Paving contractors and hire shops clean patios, drives and tiled yards with trade pressure washers. A bare lance leaves stripes and throws dirty water at walls and legs. They need a surface cleaner attachment: a hooded head that screws onto their lance, is pushed over the ground like a broom, keeps its spray in and lies flat whatever the lance's angle. It should also clean a wall when held by hand. The water is its only power. When it is carried without a lance, nothing on it may swing loose.

It works outdoors in grit. The maker is a mid-sized cleaning-equipment firm with its own machining, assembly and test benches. Its regular suppliers cover sheet metal, castings, rubber, forgings, welding, mouldings, coatings, tube, springs and standard parts.

| Need | Target or limit |
|---|---|
| Yearly volume | 8,000 |
| Factory cost | about 70 euros |
| Lance end | male M22 x 1.5, bore 14 mm |
| Replaceable fan nozzles | R 1/8, ISO 7-1 |
| Pressure, water | 250 bar, up to 60 °C |
| Flow | 500 l/h; up to 1,300 l/h with other nozzles |
| Cleaned width | at least 230 mm |
| Overall width | at most 340 mm |
| Steps passed over | 10 mm |
| Lance angle | upright down to 25° above the ground |
| Hold-down | stays down unpressed at 500 l/h, 250 bar |
| Mass | at most 2.5 kg |
| Opening for a gloved hand | at least 80 x 30 mm |
| Knock at the lance coupling | 100 N, any direction, no damage |
| Life at full pressure | 500 hours, 40,000 trigger starts |

The designer's answer:

**What 500 litres an hour can do**

I start with the jets. At 250 bar water leaves at √(2 × 25,000,000 / 1,000) = 224 m/s, and 500 l/h is 0.139 kg/s, so all jets together push back with 31 N. That force has to clean, and it also tries to lift the head.

A fixed spray bar is the simplest layout. Close to the ground, about 21 mm up, a 40° fan covers 15 mm, so 230 mm takes 15 nozzles. Sharing the flow of two 0.65 mm orifices, each would be 0.24 mm across and block on the first grit. Two fixed nozzles would have to stand 158 mm up, where the jet has lost much of its bite. So I use two nozzles on a rotor, and let their recoil turn it.

Each jet leans 12° backward and 20° outward. The tips stand 21 mm above the ground, and the jets strike it on a circle of about 256 mm. The backward lean gives about 0.7 N m at rest. I estimate 2,400 rpm, which is 80 nozzle passes a second: at a walking push of 0.5 m/s the head moves 6 mm between passes, and each fan wets a band about 18 mm wide.

The rotor sweeps a radius of 125 mm. With 8 mm of air, then a brush with its clamps and a rim, the hood comes to 300 mm across. Wheels would add height and parts, and something must close the gap to the ground anyway, so a ring of bristles carries the head. They stand 14 mm below the rim. Nine notches in the rim help the water out.

**Holding it down**

The jets' upward share is 31 × cos 20° × cos 12° = 29 N. My sum of the pieces without ballast is 2.2 kg, or 22 N, so the head would climb off the ground. Leaning the jets back until 2.5 kg held them takes about 33°, which raises the driving force 2.6 times and the speed perhaps 1.6 times. I prefer ballast. The brush needs clamping all round, so three stainless bars, 11.1 x 12.7 mm, do both jobs low down at the rim. They weigh 0.94 kg. The head then weighs 31 N, just more than the jets' lift, but at 3.15 kg it breaks the mass limit. I keep the ballast for now, because a head that lifts doesn't clean, and at 1.6 times the speed the lower bearing would last about 400 hours instead of 650.

**Water through a hinge**

The lance must tilt while the hood lies flat. A hose past the hinge would need a bend radius of some 75 mm at this pressure, so a 150 mm loop would stand where the handle belongs. I take the water through the hinge pin instead.

A forked yoke straddles the swivel body. Only one arm is drilled: one hole enters through the open end of its eye, the other through the inlet collar, and they meet inside, so no plug is needed. The pin has a waist at each cross port, so the way stays open at every tilt. The two O-rings beside each waist seal on equal diameters, and pressure gives the yoke no end thrust. The narrowest bore on the way to the nozzles is 4 mm; at 1,300 l/h the water runs there at 29 m/s, which is 4 bar of velocity head.

The yoke's web lands on a rest at 30° above the horizontal on the handle side, before the tube reaches the plastic. On the working side a tooth stops the far eye at 20° above the ground. A sprung ball under that eye drags on it, and drops into a dimple when the inlet is upright, to hold it there without a lance.

Yoke, body and bearing housing are hot-forged brass. In stainless, the body alone would start as a bar of at least 65 mm, 53 mm long and 1.4 kg, most of it chips; the cost aim rules that out. The inlet tube is hard-drawn brass, 14.3 mm outside and 6.35 mm inside, screwed in at both ends so that no brazing heat softens it. The 100 N knock acts 140 mm from the yoke's collar: 14 N m on a section modulus of 275 mm³ is 51 MPa. Plain guide bores take this bending past the threads.

**The spinning seal**

Sealing on the 15 mm spindle would push it down with 177 mm² × 25 MPa = 4.4 kN. A face seal on a floating piston of 8 mm cuts that to 1.26 kN, and bearing life goes with the cube of load. A carbide ring in the piston runs on a silicon carbide seat in the spindle. Its sealing face runs from 7 to 8.5 mm across, so 65% of the pressure closes it; a spring closes it when the water is off.

Two sealed 6202 bearings carry the thrust into the housing, and three M5 screws take it to the body, 420 N each. The outer spacer is 0.05 mm shorter than the inner one: the lower bearing takes load first, then the upper takes a share. Leakage leaves by two weep holes at the top of the gland that guards the bearings.

**One moulding for hood and handle**

A pressed hood would need a separate handle and brush fixings. At 8,000 a year and 70 euros I prefer one injection moulding in glass-filled polypropylene, with 3 mm walls, ribs, screw bosses and a hollow handle cored from its front. The plastic itself stands 60 °C water. The housing's collar is 4.2 mm long and the hood's pad 4 mm thick, so the screws clamp brass on brass and an O-ring takes up the 0.2 mm.

A knock on the lance bends the hood's inner ring rib, and melt fronts meet there. At 1.4 mm, like the other ribs, it would have no margin. I make it 2.4 mm, with the extra on its outer side, away from the bearing housing. Together with a 20 mm strip of the pad above it, its section modulus is then 143 mm³ instead of 94, so the same bending gives a third less stress. The thicker rib may leave sink marks on top.

The rotor arms are bent stainless tube, silver-brazed into hub and elbows. Small brass parts are turned from bar or tube; the pin and spindle are turned stainless with ground seats. Bearings, seal faces, brush, nozzles, O-rings and screws are bought. The union nut has a nylon grip moulded on.

**Putting it together**

The rotor is brazed in a jig that sets both jet angles. Tube, lock nut, union nut and spigot go onto the yoke in that order, since the spigot's collar keeps the union nut on. Spring and ball drop into the body, the yoke goes over, and the pin slides in from the wet side. The cap gets its O-ring before it is screwed in; a ring laid in the pin first would be cut by the thread. Then the hood, piston and bearing cartridge go on from below, followed by screws, rotor, brush and bars. Every head is pressure-tested and run wet.

**Against the brief**

- Lance end and nozzle thread: met, M22 x 1.5 with a 13.9 mm nose for the 14 mm bore, and R 1/8. Lances with a quick-turn coupling need an adapter.
- 250 bar: to be tested. The edge where the duct enters the wet eye yields locally; it must be deburred.
- 60 °C: to be tested on seals and hood.
- Flow: 500 l/h met. For 1,300 l/h the pressure lost in all the bores and bends still has to be worked out. Above about 540 l/h at 250 bar the lance must hold the head down, and rotor speed is to be tested.
- Cleaned width: met, 256 mm between jet centres. Overall width: met, 300 mm.
- Steps: met; the lowest hard parts, the clamp bars, are 13.8 mm up.
- Lance angle: met, down to 20°.
- Hold-down: to be tested. 31 N against 29 N is a thin margin, and spray thrown up under the hood also lifts.
- Mass: missed, 3.15 kg.
- Hand opening: met, about 90 x 35 mm. On a wall the hand also has to hold the 29 N of recoil.
- Knock: missed. About 21 N m at the pivot makes the forward stop yield at its sharp roots. The hood's inner ring rib has a margin of about 1.5, to be tested where melt fronts meet.
- Life: to be tested. I estimate 650 hours for the lower bearing at 2,400 rpm, and 100,000 starts for the yoke's duct edge. The 500 hours allow about 3,100 rpm; if larger nozzles turn the rotor faster, the bearings must grow.
- Inlet staying put: to be tested upright, in the dimple. Elsewhere missed: the ball drags with about 83 N × 0.15 × 11.5 mm = 0.14 N m, and the bare inlet pulls with up to some 0.4 N m. The drag also fades as the ball wears a track.
- Spray and grit: to be tested; the brush closes the gap all round, and a shaft seal guards the bearings from below.
- Volume: met by forging and moulding. Cost: not costed; the one-piece hood, brass forgings and standard bearings serve it.

**What comes next**

The model that follows has none of this yet, and all these points hold up its release:

1. Thicken the forward stop and round its roots, and work it out again for the knock. The yoke's eye must clear the larger stop.
2. Ask the buyer whether 3.15 kg will do, once the hold-down test shows that the head needs no more. If it won't do, the jets must lean further back and the bearings grow.
3. Give the yoke's far eye more dimples, so that the bare inlet also stays put when it is low.
4. Add up the cost from suppliers' prices and compare it with the 70 euros.

design.py (build123d, millimetres) builds the pieces and their assembly, and ends with product, the parts list, where each made piece names the folder of its shop programs. Part 1 of 2:

FILE: design.py
"""Rotary surface cleaner for a pressure washer: 300 mm, 250 bar."""
import math
from functools import cache
from itertools import pairwise

from build123d import *


UP = (Align.CENTER, Align.CENTER, Align.MIN)
CUT, FLIP = Mode.SUBTRACT, Rot(180, 0, 0)

# Hood; heights are from the floor
WALL, DRAFT = 3, 1
RIM_R, RIM_Z, RIM_WALL, LEDGE_Z = 150, 14, 2.5, 34
NOTCHES, NOTCH_W, NOTCH_Z = 9, 36, 26.5
FOOT_R, FOOT_BLEND, SHOULDER, SHOULDER_RUN, SHOULDER_R = 142.5, 2.5, (140, 64.5), 0.8, 5
CROWN_R, DOME_Z, PANEL_Z = 1000, (79, 72.5), (85, 74.5)  # at the pad and at the shoulder
PANEL_X, PANEL_A, PANEL_B, PANEL_RUN = -100, 135, 61, 1.6  # an ellipse, bevelled by this run for each mm of fall
PAD_R = 33
PAD_T, PAD_RING, PAD_GROOVE = 4, 56, (2, 1)  # under the swivel body, with a groove for an O-ring 56 x 1.5
PAD_Z = PANEL_Z[0] - WALL + PAD_T
RIBS, RIB_T, RIB_Z, RING_RS = 12, 1.4, (72, 65), (31.5, 66, 101)
RING_TS = 2.4, RIB_T, RIB_T  # the inner ring is thicker on its outer side, for a knock on the lance
BOSS_AT, BOSS_D, PILOT_D, PILOT_H = 139, 7, 2.9, 16  # for the brush screws
# Handle, from its front foot to its rear one: x, z, turn, half width, half thickness, fullness (0.71 is an ellipse)
HANDLE = [(-1, 81, -90, 35, 35.5, 0.71), (8, 104, -86, 29.5, 28.5, 0.71), (21, 121, -60, 23.5, 21, 0.72), (40, 125, -22, 17.5, 12.5, 0.73),
          (58, 124.5, 0, 16.5, 11.2, 0.73), (80, 123.7, 0, 16.5, 10.8, 0.73), (104, 122.3, 0, 16.2, 9.8, 0.73), (124, 120.6, 0, 16.2, 8.4, 0.74),
          (134.5, 119.9, 20, 16.2, 7.6, 0.75), (138.5, 116.9, 50, 16.2, 4.6, 0.79),  # a tighter corner, for an even wall
          (138, 109.5, 80, 16.7, 1.8, 0.88), (138.7, 99, 87, 17.5, 2.1, 0.88), (139.5, 86, 87, 18.7, 2.1, 0.88), (140.2, 74, 90, 20, 2.1, 0.88),
          (137, 69.5, 90, 21.5, 6, 0.88), (137.3, 55, 90, 23, 7.2, 0.88), (138, 32, 90, 25, 8.5, 0.88)]
HOLLOW = [(-1, 80, -90, 31.5, 32, 0.71), (8, 104, -86, 26, 25, 0.71), (20, 123, -60, 20, 18.5, 0.72), (39, 125, -22, 14.7, 10.3, 0.76),
          (58, 124, 0, 14.2, 8.4, 0.75), (80, 123.6, 0, 13.8, 7.7, 0.75), (104, 122.7, 0, 13.2, 6.5, 0.74), (128, 120.9, 0, 12.1, 4.3, 0.72),
          (138.3, 119.4, 0, 10.5, 1.9, 0.76)]  # cores the handle from its mouth
FOOT_ROOM = [(138.7, 73, 90, 15, 0.6, 0.8), (138.2, 69.5, 90, 16, 1.6, 0.8), (134.5, 68, 90, 18.5, 6, 0.88),
             (134.6, 50, 90, 20, 7.3, 0.88), (135, 25, 90, 22.5, 9, 0.88)]  # cores the rear foot
MOUTH = [(8, PAD_Z), (33.5, 120), (62, 137.5)]  # the arc that opens the handle toward the swivel
CHANNEL_R = (143.2, 146.2)  # the back of the strip brush
CLAMPS, CLAMP_R, CLAMP_BAR, CLAMP_ARC = 3, 138.8, (11.112, 12.7), 119  # rolled flat bars
CLAMP_HOLE, CLAMP_RECESS, BRUSH_SCREW_L = 4.5, (8, 3.2), 22
BRISTLE_R, BRISTLE_FLARE, TUFTS = (144.6, 146.1), 3.4, 240

# Swivel body; heights are from its seat on the hood
FORGE_DRAFT = 4  # upright sides lean this much
STOCK = 1  # on forged faces that are cut
PIVOT_H = 30
PIVOT_D, RAMP, RAMP_L, PORT_Y = 12, 0.4, 0.7, 4.3  # the bore widens in ramps where O-rings pass an edge
FLANGE_R, FLANGE_H, DRUM_R, DRUM_H = 23, 6, 18, 22
LOBES, LOBE_R, LOBE_W, LOBE_H, BUTTRESS_R, SCREW_AT = 3, 29.5, 14, 12, 22, 24
BLOCK_R, BLOCK_H, BLOCK_Y = 8.2, 40.5, 20.8
CHEEK_R, CHEEK_STEPS = 6.35, ((-18, LOBE_H + 0.3), (0.5, FLANGE_H + 0.3))  # where each step begins in x, and its floor
LUG_X, LUG_W, LUG_H = (4, 14.5), 7, 53
LUG_HOLE_D, LUG_HOLE_H, LUG_SINK_D, LUG_FACE_X = 3, 48.5, 4.2, 3.6
SLOT_W, SLOT_X, SLOT_H, SLOT_ROOT_D, SLOT_ROOT_X, SLOT_ROOT_H = 3, 10, 40.7, 4.8, 7.5, 40
SADDLE_H, STOP_AT = 34, (26, 31)  # the rest for the yoke's web
TOOTH_R, TOOTH_T, TOOTH_Y = (8.2, 16), 6, 25.7  # the forward stop, on the far cheek
POST_R, POST_H, DETENT_Y = 6.8, 17.8, 30.3  # holds the parking detent under the far eye
BALL_D, BALL_BORE, BALL_FLOOR, DRAIN_D = 7, 7.1, 1.5, 4
CHAMBER_D, CHAMBER_H = 29, 6  # takes the face seal's leakage
WEEP_D, WEEP_H, WEEP_ANGLE, WEEP_X = 3, 3.3, -42, 9.5  # two holes, with their sills under the chamber's floor
POCKET_W, POCKET_L, POCKET_H = 14.6, 24, 16.5  # keeps the seal piston from turning
SCREW_M, SCREW_L, SCREW_CORE, SCREW_TAP_H, SCREW_DRILL_H, SCREW_CLEAR = 5, 20, 4.2, 8.8, 10.1, 5.5

# Yoke and inlet; lengths are from the pivot, along the tube
TILT, TILT_LOW, TILT_OVER = 46, 30, 160  # from just over the handle to 20 degrees above the floor on the other side
EYE_R, EYE_IN, EYE_OUT, EYE_FACED = 11.5, 21, 41.5, 13.5
FORK_R, FORK_X, FORK_ANGLE, WEB_T, WINDOW_X, WINDOW_R = 6, 54.5, 37, 4, 6, 22
FLASH_T, FLASH_W = 2.4, 0.4
COLLAR_R, COLLAR_X, SPOT_D, SPOT_X = 10, (56, 70), 7.5, 64
WET_D, WET_PORT = 16, (29.3, 36.4)  # water runs through the near arm and eye only
KNEE = (41.5, 8.85)  # where the holes from that eye and from the collar meet
DUCTS = (5.6, 144, 45), (4.5, -25, 20)  # diameter, direction and length of each
REBATE_R, REBATE_Y, REBATE_W, REBATE_ENDS = 7.75, 26.5, 6.35, (2, -2.8)  # the far eye's room for the tooth, and its two floors in z
DIMPLE_X, RECESS_D, RECESS_Y = 8.6, 14.5, 31  # in that eye, for the ball and for the pivot nut
TUBE_D = 14.287  # the stock tube that takes an M14 thread
TUBE_BORE, TUBE_NOSE, GASKET_T = 6.35, (12.6, 2), 1
FINE_M, FINE_CORE, FINE_TAP, FINE_SEAT = 14, 13, 12.5, 14  # M14 x 1 sockets for the tube, in yoke and spigot
GUIDE_D, COLLAR_GUIDE, LOCK_GUIDE = 14.35, 3.5, 10.5  # plain bores that carry the tube's bending past its threads
LOCK_X, LOCK_T, VENT_D = 164, 6, 2
LOCK_NECK, SPIGOT_COLLAR = (17.5, 17.5), (20.2, 18)  # diameter and end
SPIGOT_NOSE, SPIGOT_GROOVE = (13.9, 28), (10.7, 22.8, 2.65)  # M22 x 1.5 lance coupling with a 14 mm bore (M22-14)
SPIGOT_BORE, SPIGOT_KEY = 6.2, 6.05  # the water way takes a 6 mm hexagon key
NUT_M, NUT_CORE, NUT_TAP = 22, 20.5, 15  # M22 x 1.5
NUT_D, NUT_BORE, NUT_PLAY = 24.6, 17.7, 0.25
GRIP_L, GRIP_LIP, FLUTES = 38.7, (19.6, 1.2), 6
GRIP_R, GRIP_CORE_R = (15.6, 14.3), (13.8, 13.3)
SPIGOT_X, GRIP_X = LOCK_X + LOCK_NECK[1], LOCK_X + LOCK_T + NUT_PLAY
NUT_L, NUT_SHOULDER = GRIP_L - GRIP_LIP[1], SPIGOT_X - GRIP_X - GRIP_LIP[1] - NUT_PLAY
TUBE_X = COLLAR_X[1] - FINE_SEAT + GASKET_T
TUBE_L = SPIGOT_X + FINE_SEAT - GASKET_T - TUBE_X
TUBE_ENDS = COLLAR_X[1] - COLLAR_GUIDE - TUBE_X + 1, TUBE_X + TUBE_L - LOCK_X - LOCK_GUIDE + 2

# Pivot pin, its cap and its nut; lengths are from the middle of the body, toward the cap
PIN_D, PIN_WET_D, PIN_END, PIN_STEP = PIVOT_D - 0.04, WET_D - 0.04, 41.65, 21.3
CORD, BACK_T, GROOVE_W, GROOVE_H = 1.5, 1, 3.15, 1.2  # each groove holds an O-ring and its back-up ring
PIN_SEALS = (PIVOT_D, -10, -1), (PIVOT_D, 10, 1), (WET_D, 24.3, -1), (WET_D, 38.9, 1)  # bore, place and dry side
PIN_WAIST, PIN_PORT, PORT_D, WAY_D = (26.9, 36.2), 29.5, 4, 5
CAP_D, CAP_T, HEX_AF = 20.5, 3.5, 19.05
STUD_M, STUD_CORE, STUD_NECK, STUD_SEAT, NECK_L = 10, 9, 8.6, 11, 2.15  # M10 x 1 on cap, pin and rotor hub
CAP_STUD, CAP_TAP, CAP_DRILL, BARREL_D, BARREL_L = 9, 10.5, 12, 14, 10.3

# Face seal: the carbide ring's nose reaches just past the piston's diameter, so that 65% of the pressure closes it
PISTON_D, PISTON_BORE, PISTON_AF, PISTON_HEAD, PISTON_GROOVE, PISTON_L = 8, 4, 14.287, 3.8, 14.8, 17.7
RING_D, RING_T, RING_BORE, RING_NOSE, SEAT_BORE = 10, 3, 7, (8.5, 0.5), 6
RING_POCKET, STEM_D = (RING_D + 0.1, 2.5), PISTON_D - 0.05

# Bearing cartridge and rotor
BEARING_BORE, BEARING_D, BEARING_T, END_PLAY = 15, 35, 11, 0.3  # 6202
SPACER_T, OUTER_SPACER_T = 3, 2.95
HOUSING_D, HOUSING_FLANGE = 38.5, (60, 8.3)
HOUSING_COLLAR = PAD_T + 0.2  # seats on the swivel body, so that the screws clamp brass on brass
RELIEF_D, RELIEF_T = 30, 1.7
WIPER_D, WIPER_T, WIPER_SEAT, WIPER_STOP = 23, 3, 3.5, (19, 1)  # a shaft seal 15 x 23 x 3 on a shoulder, at each end
GLAND_RIM, GLAND_SKIRT = (BEARING_D - 0.02, 4.5), (CHAMBER_D - 0.02, 7.8)  # diameter and end, from the upper bearing
GLAND_FOOT, GLAND_ROOM = (RELIEF_D, 0.5), (22.5, GLAND_SKIRT[1] - WIPER_SEAT - WIPER_STOP[1])
GLAND_GROOVE = BEARING_D - 2 * GROOVE_H, 1.3, 2  # root, start and width
SPINDLE_COLLAR, SPINDLE_BORE, CLIP_GROOVE = (20.637, 2.5), 4.5, (14.3, 1.1)  # groove to DIN 471
SPINDLE_TAIL, FLATS_AF, FLATS_Z, FLATS_L = (14.5, 10), 13, 2.7, 7  # for a spanner, under the housing
STUD_L, STUD_TAP, STUD_DRILL = 15, 16.5, 18.1
HUB_AF, HUB_L, ARM_DROP = 25.4, 14, 7
ARM_D, ARM_WALL, ARM_FROM, SOCKET_D = 9.525, 1.6, 7, 9.6
ARM_LEGS, ARM_BEND_R = (65.5, 24), 25
JET_LEAN, JET_SPREAD = 12, 20
ELBOW_X, ELBOW_W, ELBOW_FACE, ELBOW_SEAT = (-16, 7), 17.462, -10.5, -8
NOZZLE_M, NOZZLE_PITCH, NOZZLE_CORE = 9.728, 0.907, 8.8  # 1/8 inch pipe thread to ISO 7-1
NOZZLE_L, NOZZLE_IN, NOZZLE_TAP, NOZZLE_DRILL = 22, 6.5, 7.9, 13.3
ORIFICE = 0.65  # for a pump of 500 l/h at 250 bar, which lifts the head with 29 N; other pumps take their own pair
JOURNAL_D, SPACER_BORE = BEARING_BORE + 0.01, BEARING_BORE + 0.1
HOUSING_Z, GLAND_Z = PAD_Z - HOUSING_COLLAR, PAD_Z - END_PLAY - GLAND_RIM[1]
UPPER_Z = GLAND_Z - BEARING_T
LOWER_Z = UPPER_Z - SPACER_T - BEARING_T
WIPER_Z = LOWER_Z - RELIEF_T - WIPER_STOP[1] - WIPER_SEAT
HUB_Z = WIPER_Z - SPINDLE_TAIL[1]
SPINDLE_SEAT = GLAND_Z - HUB_Z
SPINDLE_TOP = SPINDLE_SEAT + GLAND_SKIRT[1] + 1
SEAT_Z = HUB_Z + SPINDLE_TOP - RING_POCKET[1]
PISTON_Z = SEAT_Z + 2 * RING_T + RING_NOSE[1] - RING_POCKET[1]
BALL_H = PIVOT_H - EYE_R - BALL_D / 2

# Springs
SEAL_SPRING = {"wire": 1, "outer": 10.6, "active_coils": 3, "free_length": 15, "fitted_length": PAD_Z + POCKET_H - PISTON_Z - PISTON_HEAD}
DETENT_SPRING = {"wire": 1.3, "outer": 6.8, "active_coils": 4.5, "free_length": 13.2, "fitted_length": BALL_H - BALL_FLOOR - 2.8}


def sind(angle):
    return math.sin(math.radians(angle))


def cosd(angle):
    return math.cos(math.radians(angle))


def tand(angle):
    return math.tan(math.radians(angle))


def turned(*points):
    """A profile of (diameter, z), revolved about z."""
    with BuildPart() as part:
        with BuildSketch(Plane.XZ):
            Polygon(*((d / 2, z) for d, z in points), align=None)
        revolve()
    return part.part


def stepped(start, *steps):
    """A stepped bore or shaft along z from start; each step is its diameter and its end."""
    ends = [start, *(z for _, z in steps)]
    return turned((0, start), *((d, z) for (d, _), span in zip(steps, pairwise(ends)) for z in span), (0, ends[-1]))


def hexagon(across, start, length):
    """A hexagon along z, with flats toward y."""
    with BuildPart() as part:
        with BuildSketch(Plane.XY.offset(start)):
            RegularPolygon(across / 2, 6, major_radius=False)
        extrude(amount=length)
    return part.part


def ring(bore, outside, length):
    return turned((bore, 0), (outside, 0), (outside, length), (bore, length))


def stud(length):
    """An M10 x 1 stud along z, with a neck at its root that can hold an O-ring."""
    return turned((0, 0), (STUD_NECK, 0), (STUD_NECK, NECK_L), (STUD_M, NECK_L), (STUD_M, length - 0.6), (STUD_M - 1.2, length), (0, length))


def seat(size, depth, *steps):
    """A bore with a lead-in for a seal, and the steps behind it."""
    return turned((0, 0), (size + 0.6, 0), (size, 0.5), (0, 0.5)) + stepped(0, (size, depth), *steps)


def port(tapped, drilled):
    """The hole for a stud and its O-ring."""
    return seat(STUD_SEAT, NECK_L, (STUD_M, tapped), (STUD_CORE, drilled))


def groove(bore, start, end):
    """The room for seals or water round a shaft that lies in this bore."""
    return Pos(0, 0, start) * ring(bore - 2 * GROOVE_H, bore + 1, end - start)


def relieved(bore, start, end, *spans):
    """A bore along -y. It widens in ramps over each span and at its end, so that no edge cuts the O-rings on their way in."""
    ramps = [point for a, b in (*spans, (end, end + 1)) for point in ((bore, a - RAMP_L), (bore + 2 * RAMP, a), (bore + 2 * RAMP, b), (bore, b + RAMP_L))]
    return Rot(90, 0, 180) * turned((0, start), (bore, start), *ramps, (0, ramps[-1][1]))


def nearest(sketch, *points):
    return [sketch.vertices().sort_by_distance(point)[0] for point in points]


def dome(heights, inset):
    """Wall, shoulder and crown of the hood, with a flat pad in the middle; an inset gives the inner face."""
    crown, knee = (PAD_R + 1, heights[0] - inset), (SHOULDER[0] - inset, SHOULDER[1] - 0.4 * inset)
    edge = (knee[0] - (heights[1] - inset - knee[1]) * SHOULDER_RUN, heights[1] - inset)
    pad = [(0, crown[1])] if inset else [(PAD_R - 1, crown[1] + PAD_T - WALL), (0, crown[1] + PAD_T - WALL)]
    heel, toe = (FOOT_R, LEDGE_Z - 0.1), FOOT_R + FOOT_BLEND + 0.3
    foot = [(0, NOTCH_Z), (FOOT_R - inset, NOTCH_Z)] if inset else [(0, LEDGE_Z - 1), (toe, LEDGE_Z - 1), (toe, heel[1]), heel]
    with BuildPart() as part:
        with BuildSketch(Plane.YZ) as profile:
            with BuildLine():
                Polyline(crown, *pad, *foot, knee, edge)
                RadiusArc(crown, edge, CROWN_R)
            make_face()
            fillet(nearest(profile, knee, edge), SHOULDER_R - inset)
            if not inset:
                fillet(nearest(profile, heel), FOOT_BLEND)
        revolve()
    return part.part


@cache
def shell(inset):
    """The dome with its raised front panel."""
    with BuildPart() as part:
        for fall in (26, -2):
            with BuildSketch(Plane.XY.offset(PAD_Z - fall - inset)), Locations((PANEL_X, 0)):
                Ellipse(PANEL_A + fall * PANEL_RUN, PANEL_B + fall * PANEL_RUN, rotation=180)
        loft()
        add(dome(PANEL_Z, inset), mode=Mode.INTERSECT)
        add(dome(DOME_Z, inset))
    return part.part


def oval(x, z, turn, a, b, full):
    """The control points of the four sides of a section of the handle."""
    plane, reach = Plane((x, 0, z), (0, 1, 0), (cosd(turn), 0, -sind(turn))), (1 - full) / 0.75
    side = [(full, full), (full - reach, full + reach), (reach - full, full + reach), (-full, full)]
    return [plane.from_local_coords((a * (u * c - v * s), b * (u * s + v * c))) for c, s in ((1, 0), (0, 1), (-1, 0), (0, -1)) for u, v in side]


def horn(rows):
    """A smooth body that follows the rows of sections, as a spline follows its control points."""
    rings = [oval(*row) for row in rows]
    seams = [rings[0], *([(p + q) / 2 for p, q in zip(a, b)] for a, b in pairwise(rings[1:-1])), rings[-1]]
    sides = [slice(k, k + 4) for k in range(0, 16, 4)]
    skin = [Face.make_bezier_surface([row[side] for row in span]) for span in zip(seams, rings[1:], seams[1:]) for side in sides]
    ends = [Face(Wire([Edge.make_bezier(*row[side]) for side in sides])) for row in (rings[0], rings[-1])]
    return Solid(Shell(skin + ends))


def behind_mouth(bottom):
    """The room behind the handle's mouth, from this height up."""
    with BuildPart() as part:
        with BuildSketch(Plane.XZ):
            with BuildLine():
                ThreePointArc(MOUTH)
                Polyline(MOUTH[2], (MOUTH[2][0] + 20, 150), (RIM_R + 10, 150), (RIM_R + 10, bottom), (0, bottom), MOUTH[0])
            make_face()
        extrude(amount=2 * RIM_R, both=True)
    return part.part


@cache
def handle():
    """A hollow grip on a curved front leg and a flat rear one."""
    with BuildPart() as part:
        add(horn(HANDLE))
        add(horn(HOLLOW), mode=CUT)
        add(behind_mouth(0), mode=Mode.INTERSECT)
    return part.part


def rim():
    """The notched rim, with a groove for the brush between it and the wall."""
    roof, lean = LEDGE_Z - WALL, (LEDGE_Z - RIM_Z) * tand(DRAFT)
    outer, inner = (RIM_R - lean, LEDGE_Z), (RIM_R - RIM_WALL - lean, roof)
    with BuildPart() as part:
        with BuildSketch(Plane.YZ) as profile:
            Polygon((RIM_R, RIM_Z), outer, (FOOT_R - 8, LEDGE_Z), (FOOT_R - 8, NOTCH_Z), (FOOT_R - 0.2, NOTCH_Z), (FOOT_R - 0.1, roof),
                    inner, (RIM_R - RIM_WALL, RIM_Z), align=None)
            fillet(nearest(profile, outer), 3.8)
            chamfer(nearest(profile, inner), 0.5)
        revolve()
        add(notches(12), mode=CUT)
        with Locations((0, 0, NOTCH_Z)), PolarLocations(CHANNEL_R[1] + 1.4, NOTCHES, 180):  # lands that keep the brush over its clamp bars
            Cone(1.1, 1.3, roof + 0.5 - NOTCH_Z, align=UP)
    return part.part


def notches(reach):
    half = [(NOTCH_W / 2 - 0.3, NOTCH_Z), (NOTCH_W / 2 + 0.5, RIM_Z - 0.2), (NOTCH_W / 2 + 4, RIM_Z - 0.2), (NOTCH_W / 2 + 4, RIM_Z - 2)]
    with BuildPart() as part:
        with BuildSketch(Plane.YZ.offset(FOOT_R + 1)) as profile:
            Polygon(*half[::-1], *((-y, z) for y, z in half), align=None)
            fillet(profile.vertices().filter_by(lambda v: abs(v.X) < NOTCH_W / 2 + 1), 2)
        extrude(amount=reach)
    return [place * part.part for place in PolarLocations(0, NOTCHES, 180)]


@cache
def hood_room():
    """The room under the hood, less its ribs and screw bosses."""
    lean = 20 * tand(DRAFT)
    with BuildPart() as rib:
        for x, z in zip((RING_RS[0], FOOT_R), RIB_Z):
            with BuildSketch(Plane.YZ.offset(x)):
                Polygon((-RIB_T / 2, z), (RIB_T / 2, z), (RIB_T / 2 + lean, z + 20), (-RIB_T / 2 - lean, z + 20), align=None)
        loft()
    with BuildPart() as room:
        add([shell(WALL), horn(FOOT_ROOM)])
        for r, t in zip(RING_RS, RING_TS):
            outer = 2 * (r + t) - RIB_T
            z = RIB_Z[0] - 1 + (RIB_Z[1] - RIB_Z[0]) * (r - RING_RS[0]) / (FOOT_R - RING_RS[0])
            add(turned((2 * r - RIB_T, z), (outer, z), (outer + 2 * lean, z + 20), (2 * (r - lean) - RIB_T, z + 20)),
                rotation=(0, 0, 90), mode=CUT)
        with PolarLocations(0, RIBS, 180 / RIBS):
            add(rib.part, mode=CUT)
        with Locations((0, 0, NOTCH_Z)), PolarLocations(BOSS_AT, NOTCHES, 180):
            Cone(BOSS_D / 2, BOSS_D / 2 + 0.5, 50, align=UP, mode=CUT)
    return room.part

def make_hood():
    with BuildPart() as hood:
        add(shell(0))
        add(rim())
        add(handle())
        add(hood_room(), mode=CUT)
        with Locations((0, 0, NOTCH_Z)), PolarLocations(BOSS_AT, NOTCHES, 180):
            Cone(PILOT_D / 2 + 0.07, PILOT_D / 2 - 0.07, PILOT_H, align=UP, mode=CUT)
        with Locations((0, 0, PAD_Z - PAD_T)):  # for the bearing housing, its O-ring and its screws
            mean, (width, depth) = PAD_RING + 1.5, PAD_GROOVE
            add(turned((mean - width - 0.1, 0), (mean + width + 0.1, 0), (mean + width, depth), (mean - width, depth)), mode=CUT)
            Cone(HOUSING_D / 2 + 0.3, HOUSING_D / 2 + 0.2, PAD_T, align=UP, mode=CUT)
            with PolarLocations(SCREW_AT, LOBES):
                Cone(SCREW_CLEAR / 2 + 0.1, SCREW_CLEAR / 2, PAD_T, align=UP, mode=CUT)
    return hood.part


def creases(part, axis=Axis.Z):
    """The edges at which two faces meet at an angle, on the positive side of the axis."""
    normals = {}
    for face in part.faces():
        for edge in face.edges():
            normals.setdefault(edge, []).append(face.normal_at(edge @ 0.5))
    return ShapeList(edge for edge, pair in normals.items() if pair[0].get_angle(pair[-1]) > 10).filter_by_position(axis, 0, math.inf)

def arch(radius, top):
    """A round top on drafted sides that stand on the body's parting."""
    side = (radius * cosd(FORGE_DRAFT), top - radius + radius * sind(FORGE_DRAFT))
    foot = side[0] + (side[1] + STOCK) * tand(FORGE_DRAFT)
    with BuildSketch() as sketch:
        with BuildLine():
            ThreePointArc(side, (0, top), (-side[0], side[1]))
            Polyline((-side[0], side[1]), (-foot, -STOCK), (foot, -STOCK), side)
        make_face()
    return sketch.sketch


def pivot_block():
    with BuildPart() as block:
        with BuildSketch(Plane.XZ):
            add(arch(BLOCK_R, BLOCK_H))
        extrude(amount=LOBE_R, both=True)
        with BuildSketch(Plane.YZ), Locations((0, -STOCK)):
            Trapezoid(2 * (BLOCK_Y + STOCK + PIVOT_H * tand(FORGE_DRAFT)), LUG_H, 90 - FORGE_DRAFT, align=(Align.CENTER, Align.MIN))
        extrude(amount=LOBE_R, both=True, mode=Mode.INTERSECT)
        fillet(creases(block.part), 1.5)
    return block.part


def lug():
    """The upright lug, and behind it the rest that stops the yoke's web short of the handle."""
    lean = tand(FORGE_DRAFT)
    near, far = [(u * cosd(TILT_LOW) + WEB_T / 2 * sind(TILT_LOW), PIVOT_H + u * sind(TILT_LOW) - WEB_T / 2 * cosd(TILT_LOW)) for u in STOP_AT]
    saddle = [(near[0] - 1, SADDLE_H), (LUG_X[1] + (LUG_H + 1 - SADDLE_H) * lean, SADDLE_H)]
    with BuildPart() as part:
        with BuildSketch(Plane.YZ):
            add(arch(LUG_W / 2, LUG_H))
        extrude(amount=2 * LOBE_R)
        with BuildSketch(Plane.XZ) as side:
            Polygon((LUG_X[0] - (LUG_H + 3) * lean, -2), (far[0] + (far[1] + 2) * lean, -2), far, near, *saddle, (LUG_X[1], LUG_H + 1), (LUG_X[0], LUG_H + 1), align=None)
            fillet(nearest(side, *saddle), 2.5)
        extrude(amount=LOBE_R, both=True, mode=Mode.INTERSECT)
        fillet(creases(part.part), 0.8)
    return part.part


def far_side():
    """The post for the detent, and stock for the tooth."""
    with BuildPart() as part:
        with BuildSketch(Plane.XY.offset(-STOCK)):
            SlotCenterPoint((0, BLOCK_Y), (0, DETENT_Y), 2 * POST_R)
        extrude(amount=POST_H + 2 * STOCK, taper=FORGE_DRAFT)
        with BuildSketch(Plane.XY.offset(-STOCK)), Locations((11.5, 19)):
            RectangleRounded(18, 20, 4)
        extrude(amount=PIVOT_H + 3.5, taper=FORGE_DRAFT)
        fillet(creases(part.part), 1)
    return part.part


def body_forging():
    with BuildPart() as top:
        add([pivot_block(), lug()])
        fillet(creases(top.part), 2)
    with BuildPart() as bar:
        with BuildSketch(Plane.YZ) as profile:
            half = [(LOBE_W, -STOCK), (LOBE_W, FLANGE_H), (LOBE_W / 2 + 0.6, FLANGE_H), (LOBE_W / 2, LOBE_H)]
            Polygon(*half, *((-y, z) for y, z in reversed(half)), align=None)
            fillet(profile.vertices().filter_by(lambda v: abs(v.X) < LOBE_W - 1), 1.5)
        extrude(amount=LOBE_R + 5)
    with BuildPart() as part:
        add(stepped(-STOCK, (3 * LOBE_R, FLANGE_H)))
        with PolarLocations(0, LOBES):
            add(bar.part)
        with BuildSketch(Plane.XY.offset(-STOCK)) as flange:
            Circle(FLANGE_R)
            with PolarLocations(SCREW_AT, LOBES):
                Circle(LOBE_R - SCREW_AT)
            fillet(flange.vertices().filter_by(lambda v: math.hypot(v.X, v.Y) < FLANGE_R + 1), 20)
        extrude(amount=DRUM_H, taper=FORGE_DRAFT, mode=Mode.INTERSECT)
        fillet(creases(part.part), 1)
        with BuildSketch(Plane.XY.offset(-STOCK)) as drum:
            Circle(DRUM_R)
            with PolarLocations(BUTTRESS_R - 5, LOBES):
                Circle(5)
            fillet(drum.vertices().filter_by(lambda v: math.hypot(v.X, v.Y) < DRUM_R + 1), 2)
        extrude(amount=DRUM_H + STOCK, taper=FORGE_DRAFT)
        fillet(creases(part.part), 1)
        add(top.part)
        fillet(creases(part.part), 0.6)
        add(far_side())
    return part.part


def tooth_outline(beyond=0):
    """In x and z from the pivot; the rebate's floor meets its underside."""
    (inner, outer), under = TOOTH_R, REBATE_ENDS[0]
    corners = [(outer + beyond, under + beyond), (inner - beyond, under + beyond), (inner - beyond, under - TOOTH_T - beyond), (outer + beyond, under - TOOTH_T - beyond)]
    return [(-r * cosd(TILT_OVER) - w * sind(TILT_OVER), w * cosd(TILT_OVER) - r * sind(TILT_OVER)) for r, w in corners]


def make_swivel_body():
    far_cheek = Plane((0, BLOCK_Y, PIVOT_H), (1, 0, 0), (0, -1, 0))
    with BuildPart() as body:
        add(body_forging())
        split(bisect_by=Plane.XY)
        for x, z in CHEEK_STEPS:  # cheeks for the yoke's eyes
            with BuildSketch(Plane.XY.offset(z)):
                SlotCenterPoint((DRUM_R, -BLOCK_Y - CHEEK_R), (x, -BLOCK_Y - CHEEK_R), 2 * CHEEK_R)
            extrude(amount=BLOCK_H, mode=CUT)
        with BuildSketch(far_cheek):
            Rectangle(2 * LOBE_R, 2 * BLOCK_H)
            with Locations((POST_R, POST_H - PIVOT_H)):
                Rectangle(2 * LOBE_R, BLOCK_H, align=Align.MAX, mode=CUT)
        extrude(amount=-BLOCK_Y, mode=CUT)
        with BuildSketch(far_cheek):
            Polygon(*tooth_outline()[::-1], align=None)
        extrude(amount=BLOCK_Y - TOOTH_Y)
        add(stepped(0, (CHAMBER_D, CHAMBER_H)), mode=CUT)
        with BuildSketch():
            SlotOverall(POCKET_L, POCKET_W, rotation=90)
        extrude(amount=POCKET_H, mode=CUT)
        with Locations((0, 0, POCKET_H)):
            add(seat(PISTON_D, PIVOT_H - POCKET_H), mode=CUT)
        with PolarLocations(SCREW_AT, LOBES):
            add(stepped(0, (SCREW_M, SCREW_TAP_H), (SCREW_CORE, SCREW_DRILL_H)), mode=CUT)
        with Locations((0, 0, PIVOT_H)):
            add(relieved(PIVOT_D, -EYE_IN, BLOCK_Y, (-PORT_Y, PORT_Y)), mode=CUT)
        with Locations((0, DETENT_Y)):
            add(stepped(0, (DRAIN_D, BALL_FLOOR), (BALL_BORE, POST_H)), mode=CUT)
        with Locations((0, 0, WEEP_H)), Locations(Rot(0, 0, WEEP_ANGLE), Pos(WEEP_X, 0) * Rot(0, 0, 90)):
            Cylinder(WEEP_D / 2, LOBE_R, rotation=(0, 90, 0), align=UP, mode=CUT)
        with Locations(Plane((LUG_FACE_X, 0, LUG_HOLE_H), z_dir=(-1, 0, 0))):
            CounterSinkHole(LUG_HOLE_D / 2, LUG_SINK_D / 2, LUG_X[1], 90)
        with Locations((0, 0, SLOT_H)):
            Box(2 * SLOT_X, 2 * LUG_W, SLOT_W, align=UP, mode=CUT)
        with Locations((SLOT_ROOT_X, 0, SLOT_ROOT_H)):
            Cylinder(SLOT_ROOT_D / 2, 2 * LUG_W, rotation=(90, 0, 0), mode=CUT)
    return body.part


def yoke_forging():
    across = Plane((FORK_X, 0, 0), (sind(FORK_ANGLE), cosd(FORK_ANGLE), 0), (cosd(FORK_ANGLE), -sind(FORK_ANGLE), 0))
    flash_x, flash_y = FORK_X + (FORK_R + FLASH_W) / sind(FORK_ANGLE), COLLAR_R + FLASH_W
    with BuildPart() as part:
        with BuildSketch(across.offset(3)) as arm:  # one arm with its half of the web
            Circle(FORK_R)
            Rectangle(FORK_X, WEB_T, align=(Align.MAX, Align.CENTER))
            fillet(nearest(arm, (-FORK_R, WEB_T / 2), (-FORK_R, -WEB_T / 2)), 2.5)
        extrude(amount=-FORK_X / cosd(FORK_ANGLE))
        with BuildSketch(), Locations((4, -5)):
            Rectangle(COLLAR_X[1], FORK_X, align=Align.MIN)
        extrude(amount=EYE_R, both=True, mode=Mode.INTERSECT)
        Cylinder(EYE_R, 3 * EYE_OUT, rotation=(90, 0, 180))
        with BuildSketch() as collar:
            corners = [(COLLAR_X[1] + STOCK, -COLLAR_R), (COLLAR_X[0], -COLLAR_R)]
            Polygon((COLLAR_X[0] - 10, -1), (COLLAR_X[0] - 10, 0), (COLLAR_X[1] + 2 * STOCK, 0), (COLLAR_X[1] + 2 * STOCK, -1), *corners, align=None)
            fillet(nearest(collar, *corners), 1.5)
        revolve(axis=Axis.X)
        for start, end in ((0, EYE_R + 1), (EYE_R + 1, COLLAR_X[0])):
            fillet(creases(part.part, Axis.Y).filter_by_position(Axis.Y, 0, 50).filter_by_position(Axis.X, start, end), 1.5)
        with BuildSketch():  # the land that the trimmed flash leaves
            Polygon((5, -2), (COLLAR_X[1] - 1, -2), (COLLAR_X[1] - 1, flash_y), (flash_x - flash_y / tand(FORK_ANGLE), flash_y),
                    (5, (flash_x - 5) * tand(FORK_ANGLE)), align=None)
        extrude(amount=FLASH_T / 2, both=True, taper=5)
        split(bisect_by=Plane.ZX)
        add(Rot(180, 0, 0) * part.part)
        with Locations((SPOT_X, 0)):
            Cone(SPOT_D / 2 + 1, SPOT_D / 2, COLLAR_R + 0.2, align=UP)
        with BuildSketch():  # window, and stock on the faces of the eyes
            Rectangle(4 * FORK_X, 2 * (EYE_OUT + 2 * STOCK))
            with Locations((WINDOW_X, 0)):
                Circle(WINDOW_R, mode=CUT)
            with Locations((EYE_R + 0.8, 0)):
                Rectangle(FORK_X, 2 * EYE_OUT, align=(Align.MAX, Align.CENTER))
                Rectangle(FORK_X, 2 * (EYE_IN - 2 * STOCK), align=(Align.MAX, Align.CENTER), mode=CUT)
        extrude(amount=EYE_R + 1, both=True, taper=5, mode=Mode.INTERSECT)
    return part.part


def rebate():
    with BuildPart() as part:
        for floor, side in zip(REBATE_ENDS, (-1, 1)):
            with BuildSketch(Plane.XY.offset(floor)), Locations((side * REBATE_R / 2, REBATE_Y - REBATE_W)):
                RectangleRounded(REBATE_R + 2 * REBATE_W, 2 * REBATE_W, REBATE_W / 2)
            extrude(amount=-2 * EYE_R)
        with BuildSketch(Plane.XZ):
            SlotCenterPoint((0, EYE_R), (0, 0), 2 * REBATE_R)
        extrude(amount=-EYE_OUT, mode=CUT)
    return part.part


def make_yoke():
    with BuildPart() as yoke:
        add(yoke_forging())
        with BuildSketch():
            Rectangle(2 * COLLAR_X[1], 2 * EYE_OUT)
            Rectangle(2 * EYE_FACED, 2 * EYE_IN, mode=CUT)
        extrude(amount=2 * EYE_R, both=True, mode=Mode.INTERSECT)
        add(relieved(WET_D, EYE_IN - 1, EYE_OUT, WET_PORT), mode=CUT)
        add(stepped(0, (PIVOT_D, RECESS_Y), (RECESS_D, EYE_OUT)), rotation=(-90, 0, 0), mode=CUT)
        with Locations(Plane((COLLAR_X[1], 0, 0), z_dir=(-1, 0, 0))):
            add(stepped(0, (GUIDE_D, COLLAR_GUIDE), (FINE_M, FINE_TAP), (FINE_CORE, FINE_SEAT)), mode=CUT)
        for size, angle, length in DUCTS:
            with Locations(Plane((KNEE[0], -KNEE[1], 0), z_dir=(cosd(angle), -sind(angle), 0))):
                add(turned((0, -size / 2 * tand(20)), (size, 0), (size, length), (0, length)), mode=CUT)
        add(rebate(), mode=CUT)
        with Locations(Plane((-DIMPLE_X, DETENT_Y, 0), z_dir=(-1, 0, 0))):  # the ball drops in when the lance stands upright
            Cone(0, BALL_D / 2, BALL_D / 2, align=UP, mode=CUT)
    return yoke.part


def pin_grooves():
    """Bore, from and to of the seals' grooves and of the two waists that hold the ports."""
    return [*((bore, z - GROOVE_W / 2, z + GROOVE_W / 2) for bore, z, _ in PIN_SEALS), (PIVOT_D, -PORT_Y, PORT_Y), (WET_D, *PIN_WAIST)]


def make_pivot_pin():
    """Each port lies between two seals of one size, so that the pressure gives no end thrust."""
    tail = BARREL_L - PIN_END
    with BuildPart() as pin:
        add(turned((0, tail), (PIN_D - 0.6, tail), (PIN_D, tail + 0.3), (PIN_D, PIN_STEP), (PIN_WET_D - 0.6, PIN_STEP), (PIN_WET_D, PIN_STEP + 0.3),
                   (PIN_WET_D, PIN_END - 0.3), (PIN_WET_D - 0.6, PIN_END), (0, PIN_END)))
        add(Pos(0, 0, tail) * FLIP * stud(CAP_STUD))
        add([groove(*sizes) for sizes in pin_grooves()], mode=CUT)
        add(Pos(0, 0, PIN_END) * FLIP * port(CAP_TAP, CAP_DRILL), mode=CUT)
        add(stepped(-WAY_D / 2, (WAY_D, PIN_END)), mode=CUT)
        with Locations((0, 0, 0), (0, 0, PIN_PORT)):
            Cylinder(PORT_D / 2, WET_D, rotation=(90, 0, 0), mode=CUT)
    return pin.part


def cap_head():
    return turned((0, 0), (CAP_D, 0), (CAP_D, CAP_T - 0.8), (CAP_D - 2, CAP_T), (0, CAP_T)) & hexagon(HEX_AF, 0, CAP_T)


def make_pivot_cap():
    with BuildPart() as cap:
        add([cap_head(), FLIP * stud(CAP_STUD)])
    return cap.part


def make_pivot_nut():
    with BuildPart() as nut:
        add([cap_head(), stepped(-BARREL_L, (BARREL_D, 0))])
        with Locations((0, 0, -BARREL_L)):
            add(stepped(0, (STUD_M, CAP_TAP), (STUD_CORE, CAP_DRILL)), mode=CUT)
    return nut.part


def make_inlet_tube():
    """Hard drawn, and screwed in at both ends, so that no brazing heat softens it."""
    nose, length = TUBE_NOSE
    lower, upper = ([(TUBE_BORE, 0), (nose, 0), (nose, length), (FINE_M, length + 0.7), (FINE_M, end), (TUBE_D, end + 0.3)] for end in TUBE_ENDS)
    return turned(*lower, *((d, TUBE_L - z) for d, z in reversed(upper)))


def make_lock_nut():
    """It locks the spigot, and the union nut turns on its neck. Water at its vent tells of a leak."""
    with BuildPart() as nut:
        add(hexagon(HEX_AF, 0, LOCK_T))
        add(turned((0, 0), (HEX_AF + 2, 0), (HEX_AF + 4, 1), (HEX_AF + 4, LOCK_T), (0, LOCK_T)), mode=Mode.INTERSECT)
        add(stepped(0, LOCK_NECK))
        add(seat(GUIDE_D, LOCK_GUIDE, (FINE_M, LOCK_NECK[1])), mode=CUT)
        with Locations((0, 0, LOCK_T / 2)):
            Cylinder(VENT_D / 2, HEX_AF, rotation=(90, 0, 0), align=UP, mode=CUT)
    return nut.part


def make_inlet_spigot():
    root, start, width = SPIGOT_GROOVE
    with BuildPart() as spigot:
        add(stepped(0, SPIGOT_COLLAR, (SPIGOT_NOSE[0], start), (root, start + width), SPIGOT_NOSE))
        chamfer(spigot.edges().filter_by(GeomType.CIRCLE).sort_by(Axis.Z)[-1], 0.8)
        add(stepped(0, (FINE_M, FINE_TAP), (FINE_CORE, FINE_SEAT), (SPIGOT_BORE, SPIGOT_NOSE[1])), mode=CUT)
        add(hexagon(SPIGOT_KEY, 0, SPIGOT_NOSE[1]), mode=CUT)
    return spigot.part


def make_union_nut():
    with BuildPart() as nut:
        Cylinder(NUT_D / 2, NUT_L, align=UP)  # knurled under the grip
        add(stepped(0, (NUT_BORE, NUT_SHOULDER), (NUT_CORE, NUT_L - NUT_TAP), (NUT_M, NUT_L)), mode=CUT)
    return nut.part


def make_grip():
    with BuildPart() as flute:
        for x, start, half in ((12.5, 8.8, 1), (16.5, 4.3, 6.6)):
            with BuildSketch(Plane.YZ.offset(x)):
                Polygon((-half, start), (half, start), (half + 2.4, start + GRIP_L), (-half - 2.4, start + GRIP_L), align=None)
        loft()
    with BuildPart() as grip:
        with BuildSketch(Plane.XZ):
            with BuildLine():
                crest = RadiusArc((GRIP_R[0], 1.6), (GRIP_R[1], GRIP_L - 6.2), -300)
                Polyline(crest @ 1, (NUT_D / 2, GRIP_L - 1.7), (0, GRIP_L - 1.7), (0, 0), (NUT_D / 2 + 0.8, 0), crest @ 0)
            make_face()
        revolve()
        with PolarLocations(0, FLUTES, 180 / FLUTES):
            add(flute.part, mode=CUT)
        add(turned((0, 3), (2 * GRIP_CORE_R[0], 3), (2 * GRIP_CORE_R[1], GRIP_L - 3.2), (NUT_D + 1.7, GRIP_L), (0, GRIP_L)))
        add(stepped(0, GRIP_LIP, (NUT_D, GRIP_L)), mode=CUT)
    return grip.part


def make_seal_piston():
    """It floats in the body on an O-ring, and spring and water press its carbide ring onto the spindle's seat."""
    with BuildPart() as piston:
        add(hexagon(PISTON_AF, 0, PISTON_HEAD))
        Cylinder(STEM_D / 2, PISTON_L, align=UP)
        chamfer(piston.edges().sort_by(Axis.Z)[-1], 0.3)
        add(groove(PISTON_D, PISTON_GROOVE - GROOVE_W / 2, PISTON_GROOVE + GROOVE_W / 2), mode=CUT)
        add(seat(*RING_POCKET, (PISTON_BORE, PISTON_L)), mode=CUT)
    return piston.part


def make_seal_gland():
    """It centres the body on the bearings and shuts them off from the leak chamber."""
    (_, start, width), top = GLAND_GROOVE, GLAND_SKIRT[1]
    with BuildPart() as gland:
        add(stepped(0, GLAND_RIM, GLAND_SKIRT))
        for end, size in ((0, 0.3), (-1, 1)):
            chamfer(gland.edges().filter_by(GeomType.CIRCLE).sort_by(Axis.Z)[end], size)
        add(groove(BEARING_D, start, start + width), mode=CUT)
        add(stepped(0, GLAND_FOOT, GLAND_ROOM, (WIPER_STOP[0], top)), mode=CUT)
        add(Pos(0, 0, top) * FLIP * seat(WIPER_D, WIPER_SEAT), mode=CUT)
    return gland.part


def make_bearing_housing():
    foot, shoulder = WIPER_Z - HOUSING_Z, LOWER_Z - HOUSING_Z
    with BuildPart() as housing:
        add(stepped(foot, (HOUSING_D, -HOUSING_FLANGE[1]), (HOUSING_FLANGE[0], 0), (HOUSING_D, HOUSING_COLLAR)))
        add(stepped(foot, (WIPER_STOP[0], shoulder - RELIEF_T), (RELIEF_D, shoulder), (BEARING_D, HOUSING_COLLAR)), mode=CUT)
        add(Pos(0, 0, foot) * seat(WIPER_D, WIPER_SEAT), mode=CUT)
        chamfer(housing.edges().filter_by(GeomType.CIRCLE).group_by(Axis.Z)[-1].sort_by(SortBy.RADIUS)[0], 0.4)
        with PolarLocations(SCREW_AT, LOBES):
            Hole(SCREW_CLEAR / 2)
    return housing.part

def make_inner_spacer():
    """The lower inner ring is pressed home on it, so that no force passes through the balls."""
    return ring(SPACER_BORE, SPINDLE_COLLAR[0], SPACER_T)


def make_bearing_spacer():
    """Free between the outer rings until the water's thrust comes, of which the upper bearing then takes a share."""
    return ring(RELIEF_D, BEARING_D - 0.2, OUTER_SPACER_T)

def make_spindle():
    tail, length = SPINDLE_TAIL
    with BuildPart() as spindle:
        add(turned((0, 0), (tail, 0), (tail, length), (JOURNAL_D, length + 0.8), (JOURNAL_D, SPINDLE_TOP - 1), (JOURNAL_D - 0.8, SPINDLE_TOP), (0, SPINDLE_TOP)))
        with Locations((0, 0, SPINDLE_SEAT)):
            add(stepped(0, SPINDLE_COLLAR))
        with Locations((0, 0, LOWER_Z - HUB_Z - CLIP_GROOVE[1])):
            add(ring(CLIP_GROOVE[0], HEX_AF, CLIP_GROOVE[1]), mode=CUT)
        with Locations((0, 0, FLATS_Z)), PolarLocations(FLATS_AF, 2):
            Box(FLATS_AF, tail, FLATS_L, align=UP, mode=CUT)
        add(port(STUD_TAP, STUD_DRILL), mode=CUT)
        add(Pos(0, 0, SPINDLE_TOP) * FLIP * seat(*RING_POCKET, (SPINDLE_BORE, SPINDLE_TOP)), mode=CUT)
    return spindle.part


def make_rotor_hub():
    with BuildPart() as hub:
        add(hexagon(HUB_AF, -HUB_L, HUB_L))
        add(stud(STUD_L))
        with Locations((0, 0, -ARM_DROP)):
            Cylinder(SPINDLE_BORE / 2, ARM_DROP + STUD_L, align=UP, mode=CUT)
            add(stepped(-HUB_AF, (SOCKET_D, -ARM_FROM), (WAY_D, ARM_FROM), (SOCKET_D, HUB_AF)), rotation=(90, 0, 0), mode=CUT)
    return hub.part


def arm_path():
    """The arm rises toward its end, which leans the nozzle outward."""
    with BuildLine(mode=Mode.PRIVATE) as path:
        inner = Line((ARM_FROM, 0), (ARM_FROM + ARM_LEGS[0], 0))
        bend = JernArc(inner @ 1, inner % 1, ARM_BEND_R, JET_SPREAD)
        PolarLine(bend @ 1, ARM_LEGS[1], JET_SPREAD)
    return Plane.XZ * path.wire()


def make_rotor_arm():
    with BuildPart() as arm:
        with BuildSketch(Plane.YZ.offset(ARM_FROM)):
            Circle(ARM_D / 2)
            Circle(ARM_D / 2 - ARM_WALL, mode=CUT)
        sweep(path=arm_path())
    return arm.part


def make_nozzle_elbow():
    with BuildPart() as elbow:
        with BuildSketch(Plane.YZ.offset(ELBOW_X[0])), Locations((0, ELBOW_FACE + ELBOW_W / 2)):
            RectangleRounded(ELBOW_W, ELBOW_W, 1)
        extrude(amount=ELBOW_X[1] - ELBOW_X[0])
        add(stepped(ELBOW_X[0], (SOCKET_D, ELBOW_SEAT), (WAY_D, 0)), rotation=(0, 90, 0), mode=CUT)
        add(stepped(ELBOW_FACE, (NOZZLE_M, ELBOW_FACE + NOZZLE_TAP), (NOZZLE_CORE, ELBOW_FACE + NOZZLE_DRILL)), mode=CUT)
    return elbow.part


def make_nozzle():
    tip = NOZZLE_IN - NOZZLE_L
    with BuildPart() as nozzle:  # a bought fan nozzle
        add(hexagon(13, -9.5, 7))
        add(stepped(tip, (10, -5), (NOZZLE_M, NOZZLE_IN)))
        add(stepped(tip, (ORIFICE, tip + 2), (WAY_D, NOZZLE_IN)), mode=CUT)
        with BuildSketch(Plane.YZ):  # the vee that spreads the fan along the arm
            Polygon((-0.8, tip), (0.8, tip), (0, tip + 1.2), align=None)
        extrude(amount=6, both=True, mode=CUT)
    return nozzle.part


def make_brush():
    def tufts(radius):
        return [((radius - k % 2 * 0.7) * cosd(k * 180 / TUFTS), (radius - k % 2 * 0.7) * sind(k * 180 / TUFTS)) for k in range(2 * TUFTS)]

    flares = [(0, BRISTLE_FLARE), (RIM_Z, 0.8), (NOTCH_Z, 0)]
    with BuildPart() as brush:
        for z, flare in flares:
            with BuildSketch(Plane.XY.offset(z)):
                Polygon(*tufts(BRISTLE_R[1] + flare), align=None)
        loft(ruled=True)
        add(turned((0, 0), *((2 * (BRISTLE_R[0] + flare / 2), z) for z, flare in flares), (0, NOTCH_Z)), mode=CUT)
        with BuildSketch(Plane.XZ) as channel:
            with Locations((CHANNEL_R[0], NOTCH_Z)):
                Rectangle(CHANNEL_R[1] - CHANNEL_R[0], LEDGE_Z - WALL - NOTCH_Z, align=Align.MIN)
            fillet(channel.vertices().group_by(Axis.Y)[-1], 1)
        revolve()
    return brush.part


def clamp_holes():
    count, pitch = NOTCHES // CLAMPS, 360 / NOTCHES
    return PolarLocations(BOSS_AT, count, -pitch * (count - 1) / 2, pitch * count)


def make_clamp_bar():
    """The bars hold the brush all round, and with them the head outweighs the recoil of the jets."""
    with BuildPart() as clamp:
        with BuildSketch(Plane.XZ.rotated((0, 0, -CLAMP_ARC / 2))), Locations((CLAMP_R, CLAMP_BAR[1] / 2)):
            Rectangle(*CLAMP_BAR)
        revolve(revolution_arc=CLAMP_ARC)
        with clamp_holes():
            add(stepped(0, CLAMP_RECESS, (CLAMP_HOLE, CLAMP_BAR[1])), mode=CUT)
    return clamp.part


def make_body_screw():
    with BuildPart() as screw:
        add(stepped(-SCREW_L, (SCREW_M, 0), (8.5, 5)))
        add(hexagon(4, 2.25, 3), mode=CUT)
    return screw.part


def make_brush_screw():
    with BuildPart() as screw:
        add(turned((0, -BRUSH_SCREW_L), (0.7, -BRUSH_SCREW_L), (3.5, 2.8 - BRUSH_SCREW_L), (3.5, 0), (6.6, 0), (6.6, 1.7), (4.5, 2.9), (0, 2.9)))
        with Locations((0, 0, 1.4)), PolarLocations(0, 2, angular_range=180):
            Box(3.4, 0.8, 2, align=UP, mode=CUT)
    return screw.part


def make_circlip():
    with BuildPart() as clip:
        with BuildSketch():
            with Locations((-0.5, 0)):
                Circle(CLIP_GROOVE[0] / 2 + 1.7)
            with Locations((8.8, 2.3), (8.8, -2.3)):
                Circle(1.9)
                Circle(0.85, mode=CUT)
            Circle(CLIP_GROOVE[0] / 2, mode=CUT)
            Rectangle(BEARING_BORE, 1.4, align=(Align.MIN, Align.CENTER), mode=CUT)
        extrude(amount=1)
    return clip.part


def o_ring(bore, cord):
    return Torus((bore + cord) / 2, cord / 2)


def back_up_ring(bore):
    with BuildPart() as part:
        add(ring(bore - 2 * GROOVE_H, bore, BACK_T))
        Box(bore, 0.3, 4 * BACK_T, rotation=(30, 0, 0), align=(Align.MIN, Align.CENTER, Align.CENTER), mode=CUT)  # the scarf
    return part.part


def groove_seals(bore, z, dry):
    """The O-ring in the groove at z, and the back-up ring on its dry side."""
    wall = z + dry * GROOVE_W / 2
    return Pos(0, 0, z - dry * BACK_T / 2) * o_ring(bore - 2.5, CORD), Pos(0, 0, min(wall, wall - dry * BACK_T)) * back_up_ring(bore)


def coil(spring):
    return ring(spring["outer"] - 2 * spring["wire"], spring["outer"], spring["fitted_length"])


def make_seal_spring():
    return coil(SEAL_SPRING)


def make_detent_spring():
    return coil(DETENT_SPRING)


def make_seal_ring():
    return ring(RING_BORE, RING_D, RING_T) + ring(RING_BORE, RING_NOSE[0], RING_T + RING_NOSE[1])


def lip_seal(shaft, outside, length):
    """A U-section that opens toward +z; its lips are drawn free, so they press on shaft and bore."""
    mean = (shaft + outside) / 2
    return turned((shaft + 0.1, 0), (outside, 0), (outside, length / 2), (outside + 0.4, length - 0.6), (outside - 0.2, length), (mean + 1, length),
                  (mean, length / 2), (mean - 1, length), (shaft + 0.2, length), (shaft - 0.4, length - 0.6), (shaft + 0.1, length / 2))


def thread(male, d, pitch, start, end, at=(0, 0)):
    return {"male": male, "d": d, "pitch": pitch, "from": [*at, start], "to": [*at, end]}


def fit(at, size, **more):
    return {"at": list(at), "size": size, **more}


def plane(at, within):
    return {"at": list(at), "place": within}


def put(copies, way, travel):
    return {"put": copies, "from": list(way), "travel": travel}


def copies(piece, count):
    return [f"{piece}-{k + 1}" for k in range(count)]


if __name__ == "__main__":
    pivot = Pos(0, 0, PAD_Z + PIVOT_H)
    tilted = pivot * Rot(0, -TILT, 0)
    inlet, pin, piston = tilted * Rot(0, 90, 0), pivot * Rot(90, 0, 0), Pos(0, 0, PISTON_Z) * Rot(0, 0, 90)
    arms = [Pos(0, 0, HUB_Z - ARM_DROP) * Rot(0, 0, angle) * Rot(-JET_LEAN, 0, 0) for angle in (90, 270)]
    jets = [arm * Pos(arm_path() @ 1) * Rot(0, -JET_SPREAD, 0) * Pos(-ELBOW_SEAT, 0, 0) for arm in arms]
    clamp, detent = Pos(0, 0, NOTCH_Z - CLAMP_BAR[1]), Pos(0, DETENT_Y, PAD_Z)
    pin_seals, piston_seals = [groove_seals(*seal) for seal in PIN_SEALS], groove_seals(PISTON_D, PISTON_GROOVE, -1)
    arm, elbow, nozzle, wiper = make_rotor_arm(), make_nozzle_elbow(), make_nozzle(), lip_seal(BEARING_BORE, WIPER_D, WIPER_T)
    body_screw, brush_screw, clamp_bar = make_body_screw(), make_brush_screw(), make_clamp_bar()
    assembly = Compound(children=[
        Location() * make_hood(),  # Hood-1
        Location() * make_brush(),  # Brush ring-1
        *[clamp * place * clamp_bar for place in PolarLocations(0, CLAMPS, 180)],  # Clamp bar
        *[clamp * place * Pos(0, 0, CLAMP_RECESS[1]) * FLIP * brush_screw for place in PolarLocations(BOSS_AT, NOTCHES, 180)],  # Brush screw
        Pos(0, 0, PAD_Z) * make_swivel_body(),  # Swivel body-1
        detent * Pos(0, 0, BALL_FLOOR) * make_detent_spring(),  # Detent spring-1
        detent * Pos(0, 0, BALL_H) * Sphere(BALL_D / 2),  # Detent ball-1
        piston * make_seal_piston(),  # Seal piston-1
        piston * piston_seals[0],  # Piston O-ring-1
        piston * piston_seals[1],  # Piston back-up ring-1
        piston * Pos(0, 0, PISTON_HEAD) * make_seal_spring(),  # Seal spring-1
        piston * Pos(0, 0, RING_POCKET[1]) * FLIP * make_seal_ring(),  # Seal ring-1
        Pos(0, 0, SEAT_Z) * ring(SEAT_BORE, RING_D, RING_T),  # Seal seat-1
        Pos(0, 0, GLAND_Z) * make_seal_gland(),  # Seal gland-1
        Pos(0, 0, GLAND_Z + GLAND_GROOVE[1] + GLAND_GROOVE[2] / 2) * o_ring(32.5, CORD),  # Gland O-ring-1
        Pos(0, 0, (HOUSING_Z + PAD_Z - PAD_T + PAD_GROOVE[1]) / 2) * o_ring(PAD_RING, CORD),  # Hood O-ring-1
        Pos(0, 0, HOUSING_Z) * make_bearing_housing(),  # Bearing housing-1
        *[place * Pos(0, 0, HOUSING_Z - HOUSING_FLANGE[1]) * FLIP * body_screw for place in PolarLocations(SCREW_AT, LOBES)],  # Body screw, thread lock
        *[Pos(0, 0, z) * ring(21.9, BEARING_D, BEARING_T) for z in (UPPER_Z, LOWER_Z)],  # Bearing outer ring
        *[Pos(0, 0, z) * ring(BEARING_BORE, 21.4, BEARING_T) for z in (UPPER_Z, LOWER_Z)],  # Bearing inner ring
        Pos(0, 0, UPPER_Z - SPACER_T) * make_inner_spacer(),  # Inner spacer-1
        Pos(0, 0, UPPER_Z - SPACER_T) * make_bearing_spacer(),  # Bearing spacer-1
        Pos(0, 0, WIPER_Z + WIPER_SEAT) * FLIP * wiper,  # Splash seal-1
        Pos(0, 0, GLAND_Z + GLAND_SKIRT[1] - WIPER_SEAT) * wiper,  # Splash seal-2
        Pos(0, 0, HUB_Z) * make_spindle(),  # Spindle-1
        Pos(0, 0, LOWER_Z - 1) * make_circlip(),  # Circlip-1
        Pos(0, 0, HUB_Z + NECK_L / 2) * o_ring(8.5, CORD),  # Hub O-ring-1
        Pos(0, 0, HUB_Z) * make_rotor_hub(),  # Rotor hub-1
        *[place * arm for place in arms],  # Rotor arm
        *[place * elbow for place in jets],  # Nozzle elbow
        *[place * Pos(0, 0, ELBOW_FACE) * nozzle for place in jets],  # Nozzle
        tilted * make_yoke(),  # Yoke-1
        pin * make_pivot_pin(),  # Pivot pin-1
        *[pin * seal for seal, _ in pin_seals[:2]],  # Pivot O-ring
        *[pin * back for _, back in pin_seals[:2]],  # Pivot back-up ring
        *[pin * seal for seal, _ in pin_seals[2:]],  # Eye O-ring
        *[pin * back for _, back in pin_seals[2:]],  # Eye back-up ring
        pin * Pos(0, 0, PIN_END) * Rot(0, 0, 30) * make_pivot_cap(),  # Pivot cap-1
        pin * Pos(0, 0, PIN_END - NECK_L / 2) * o_ring(8.5, CORD),  # Cap O-ring-1
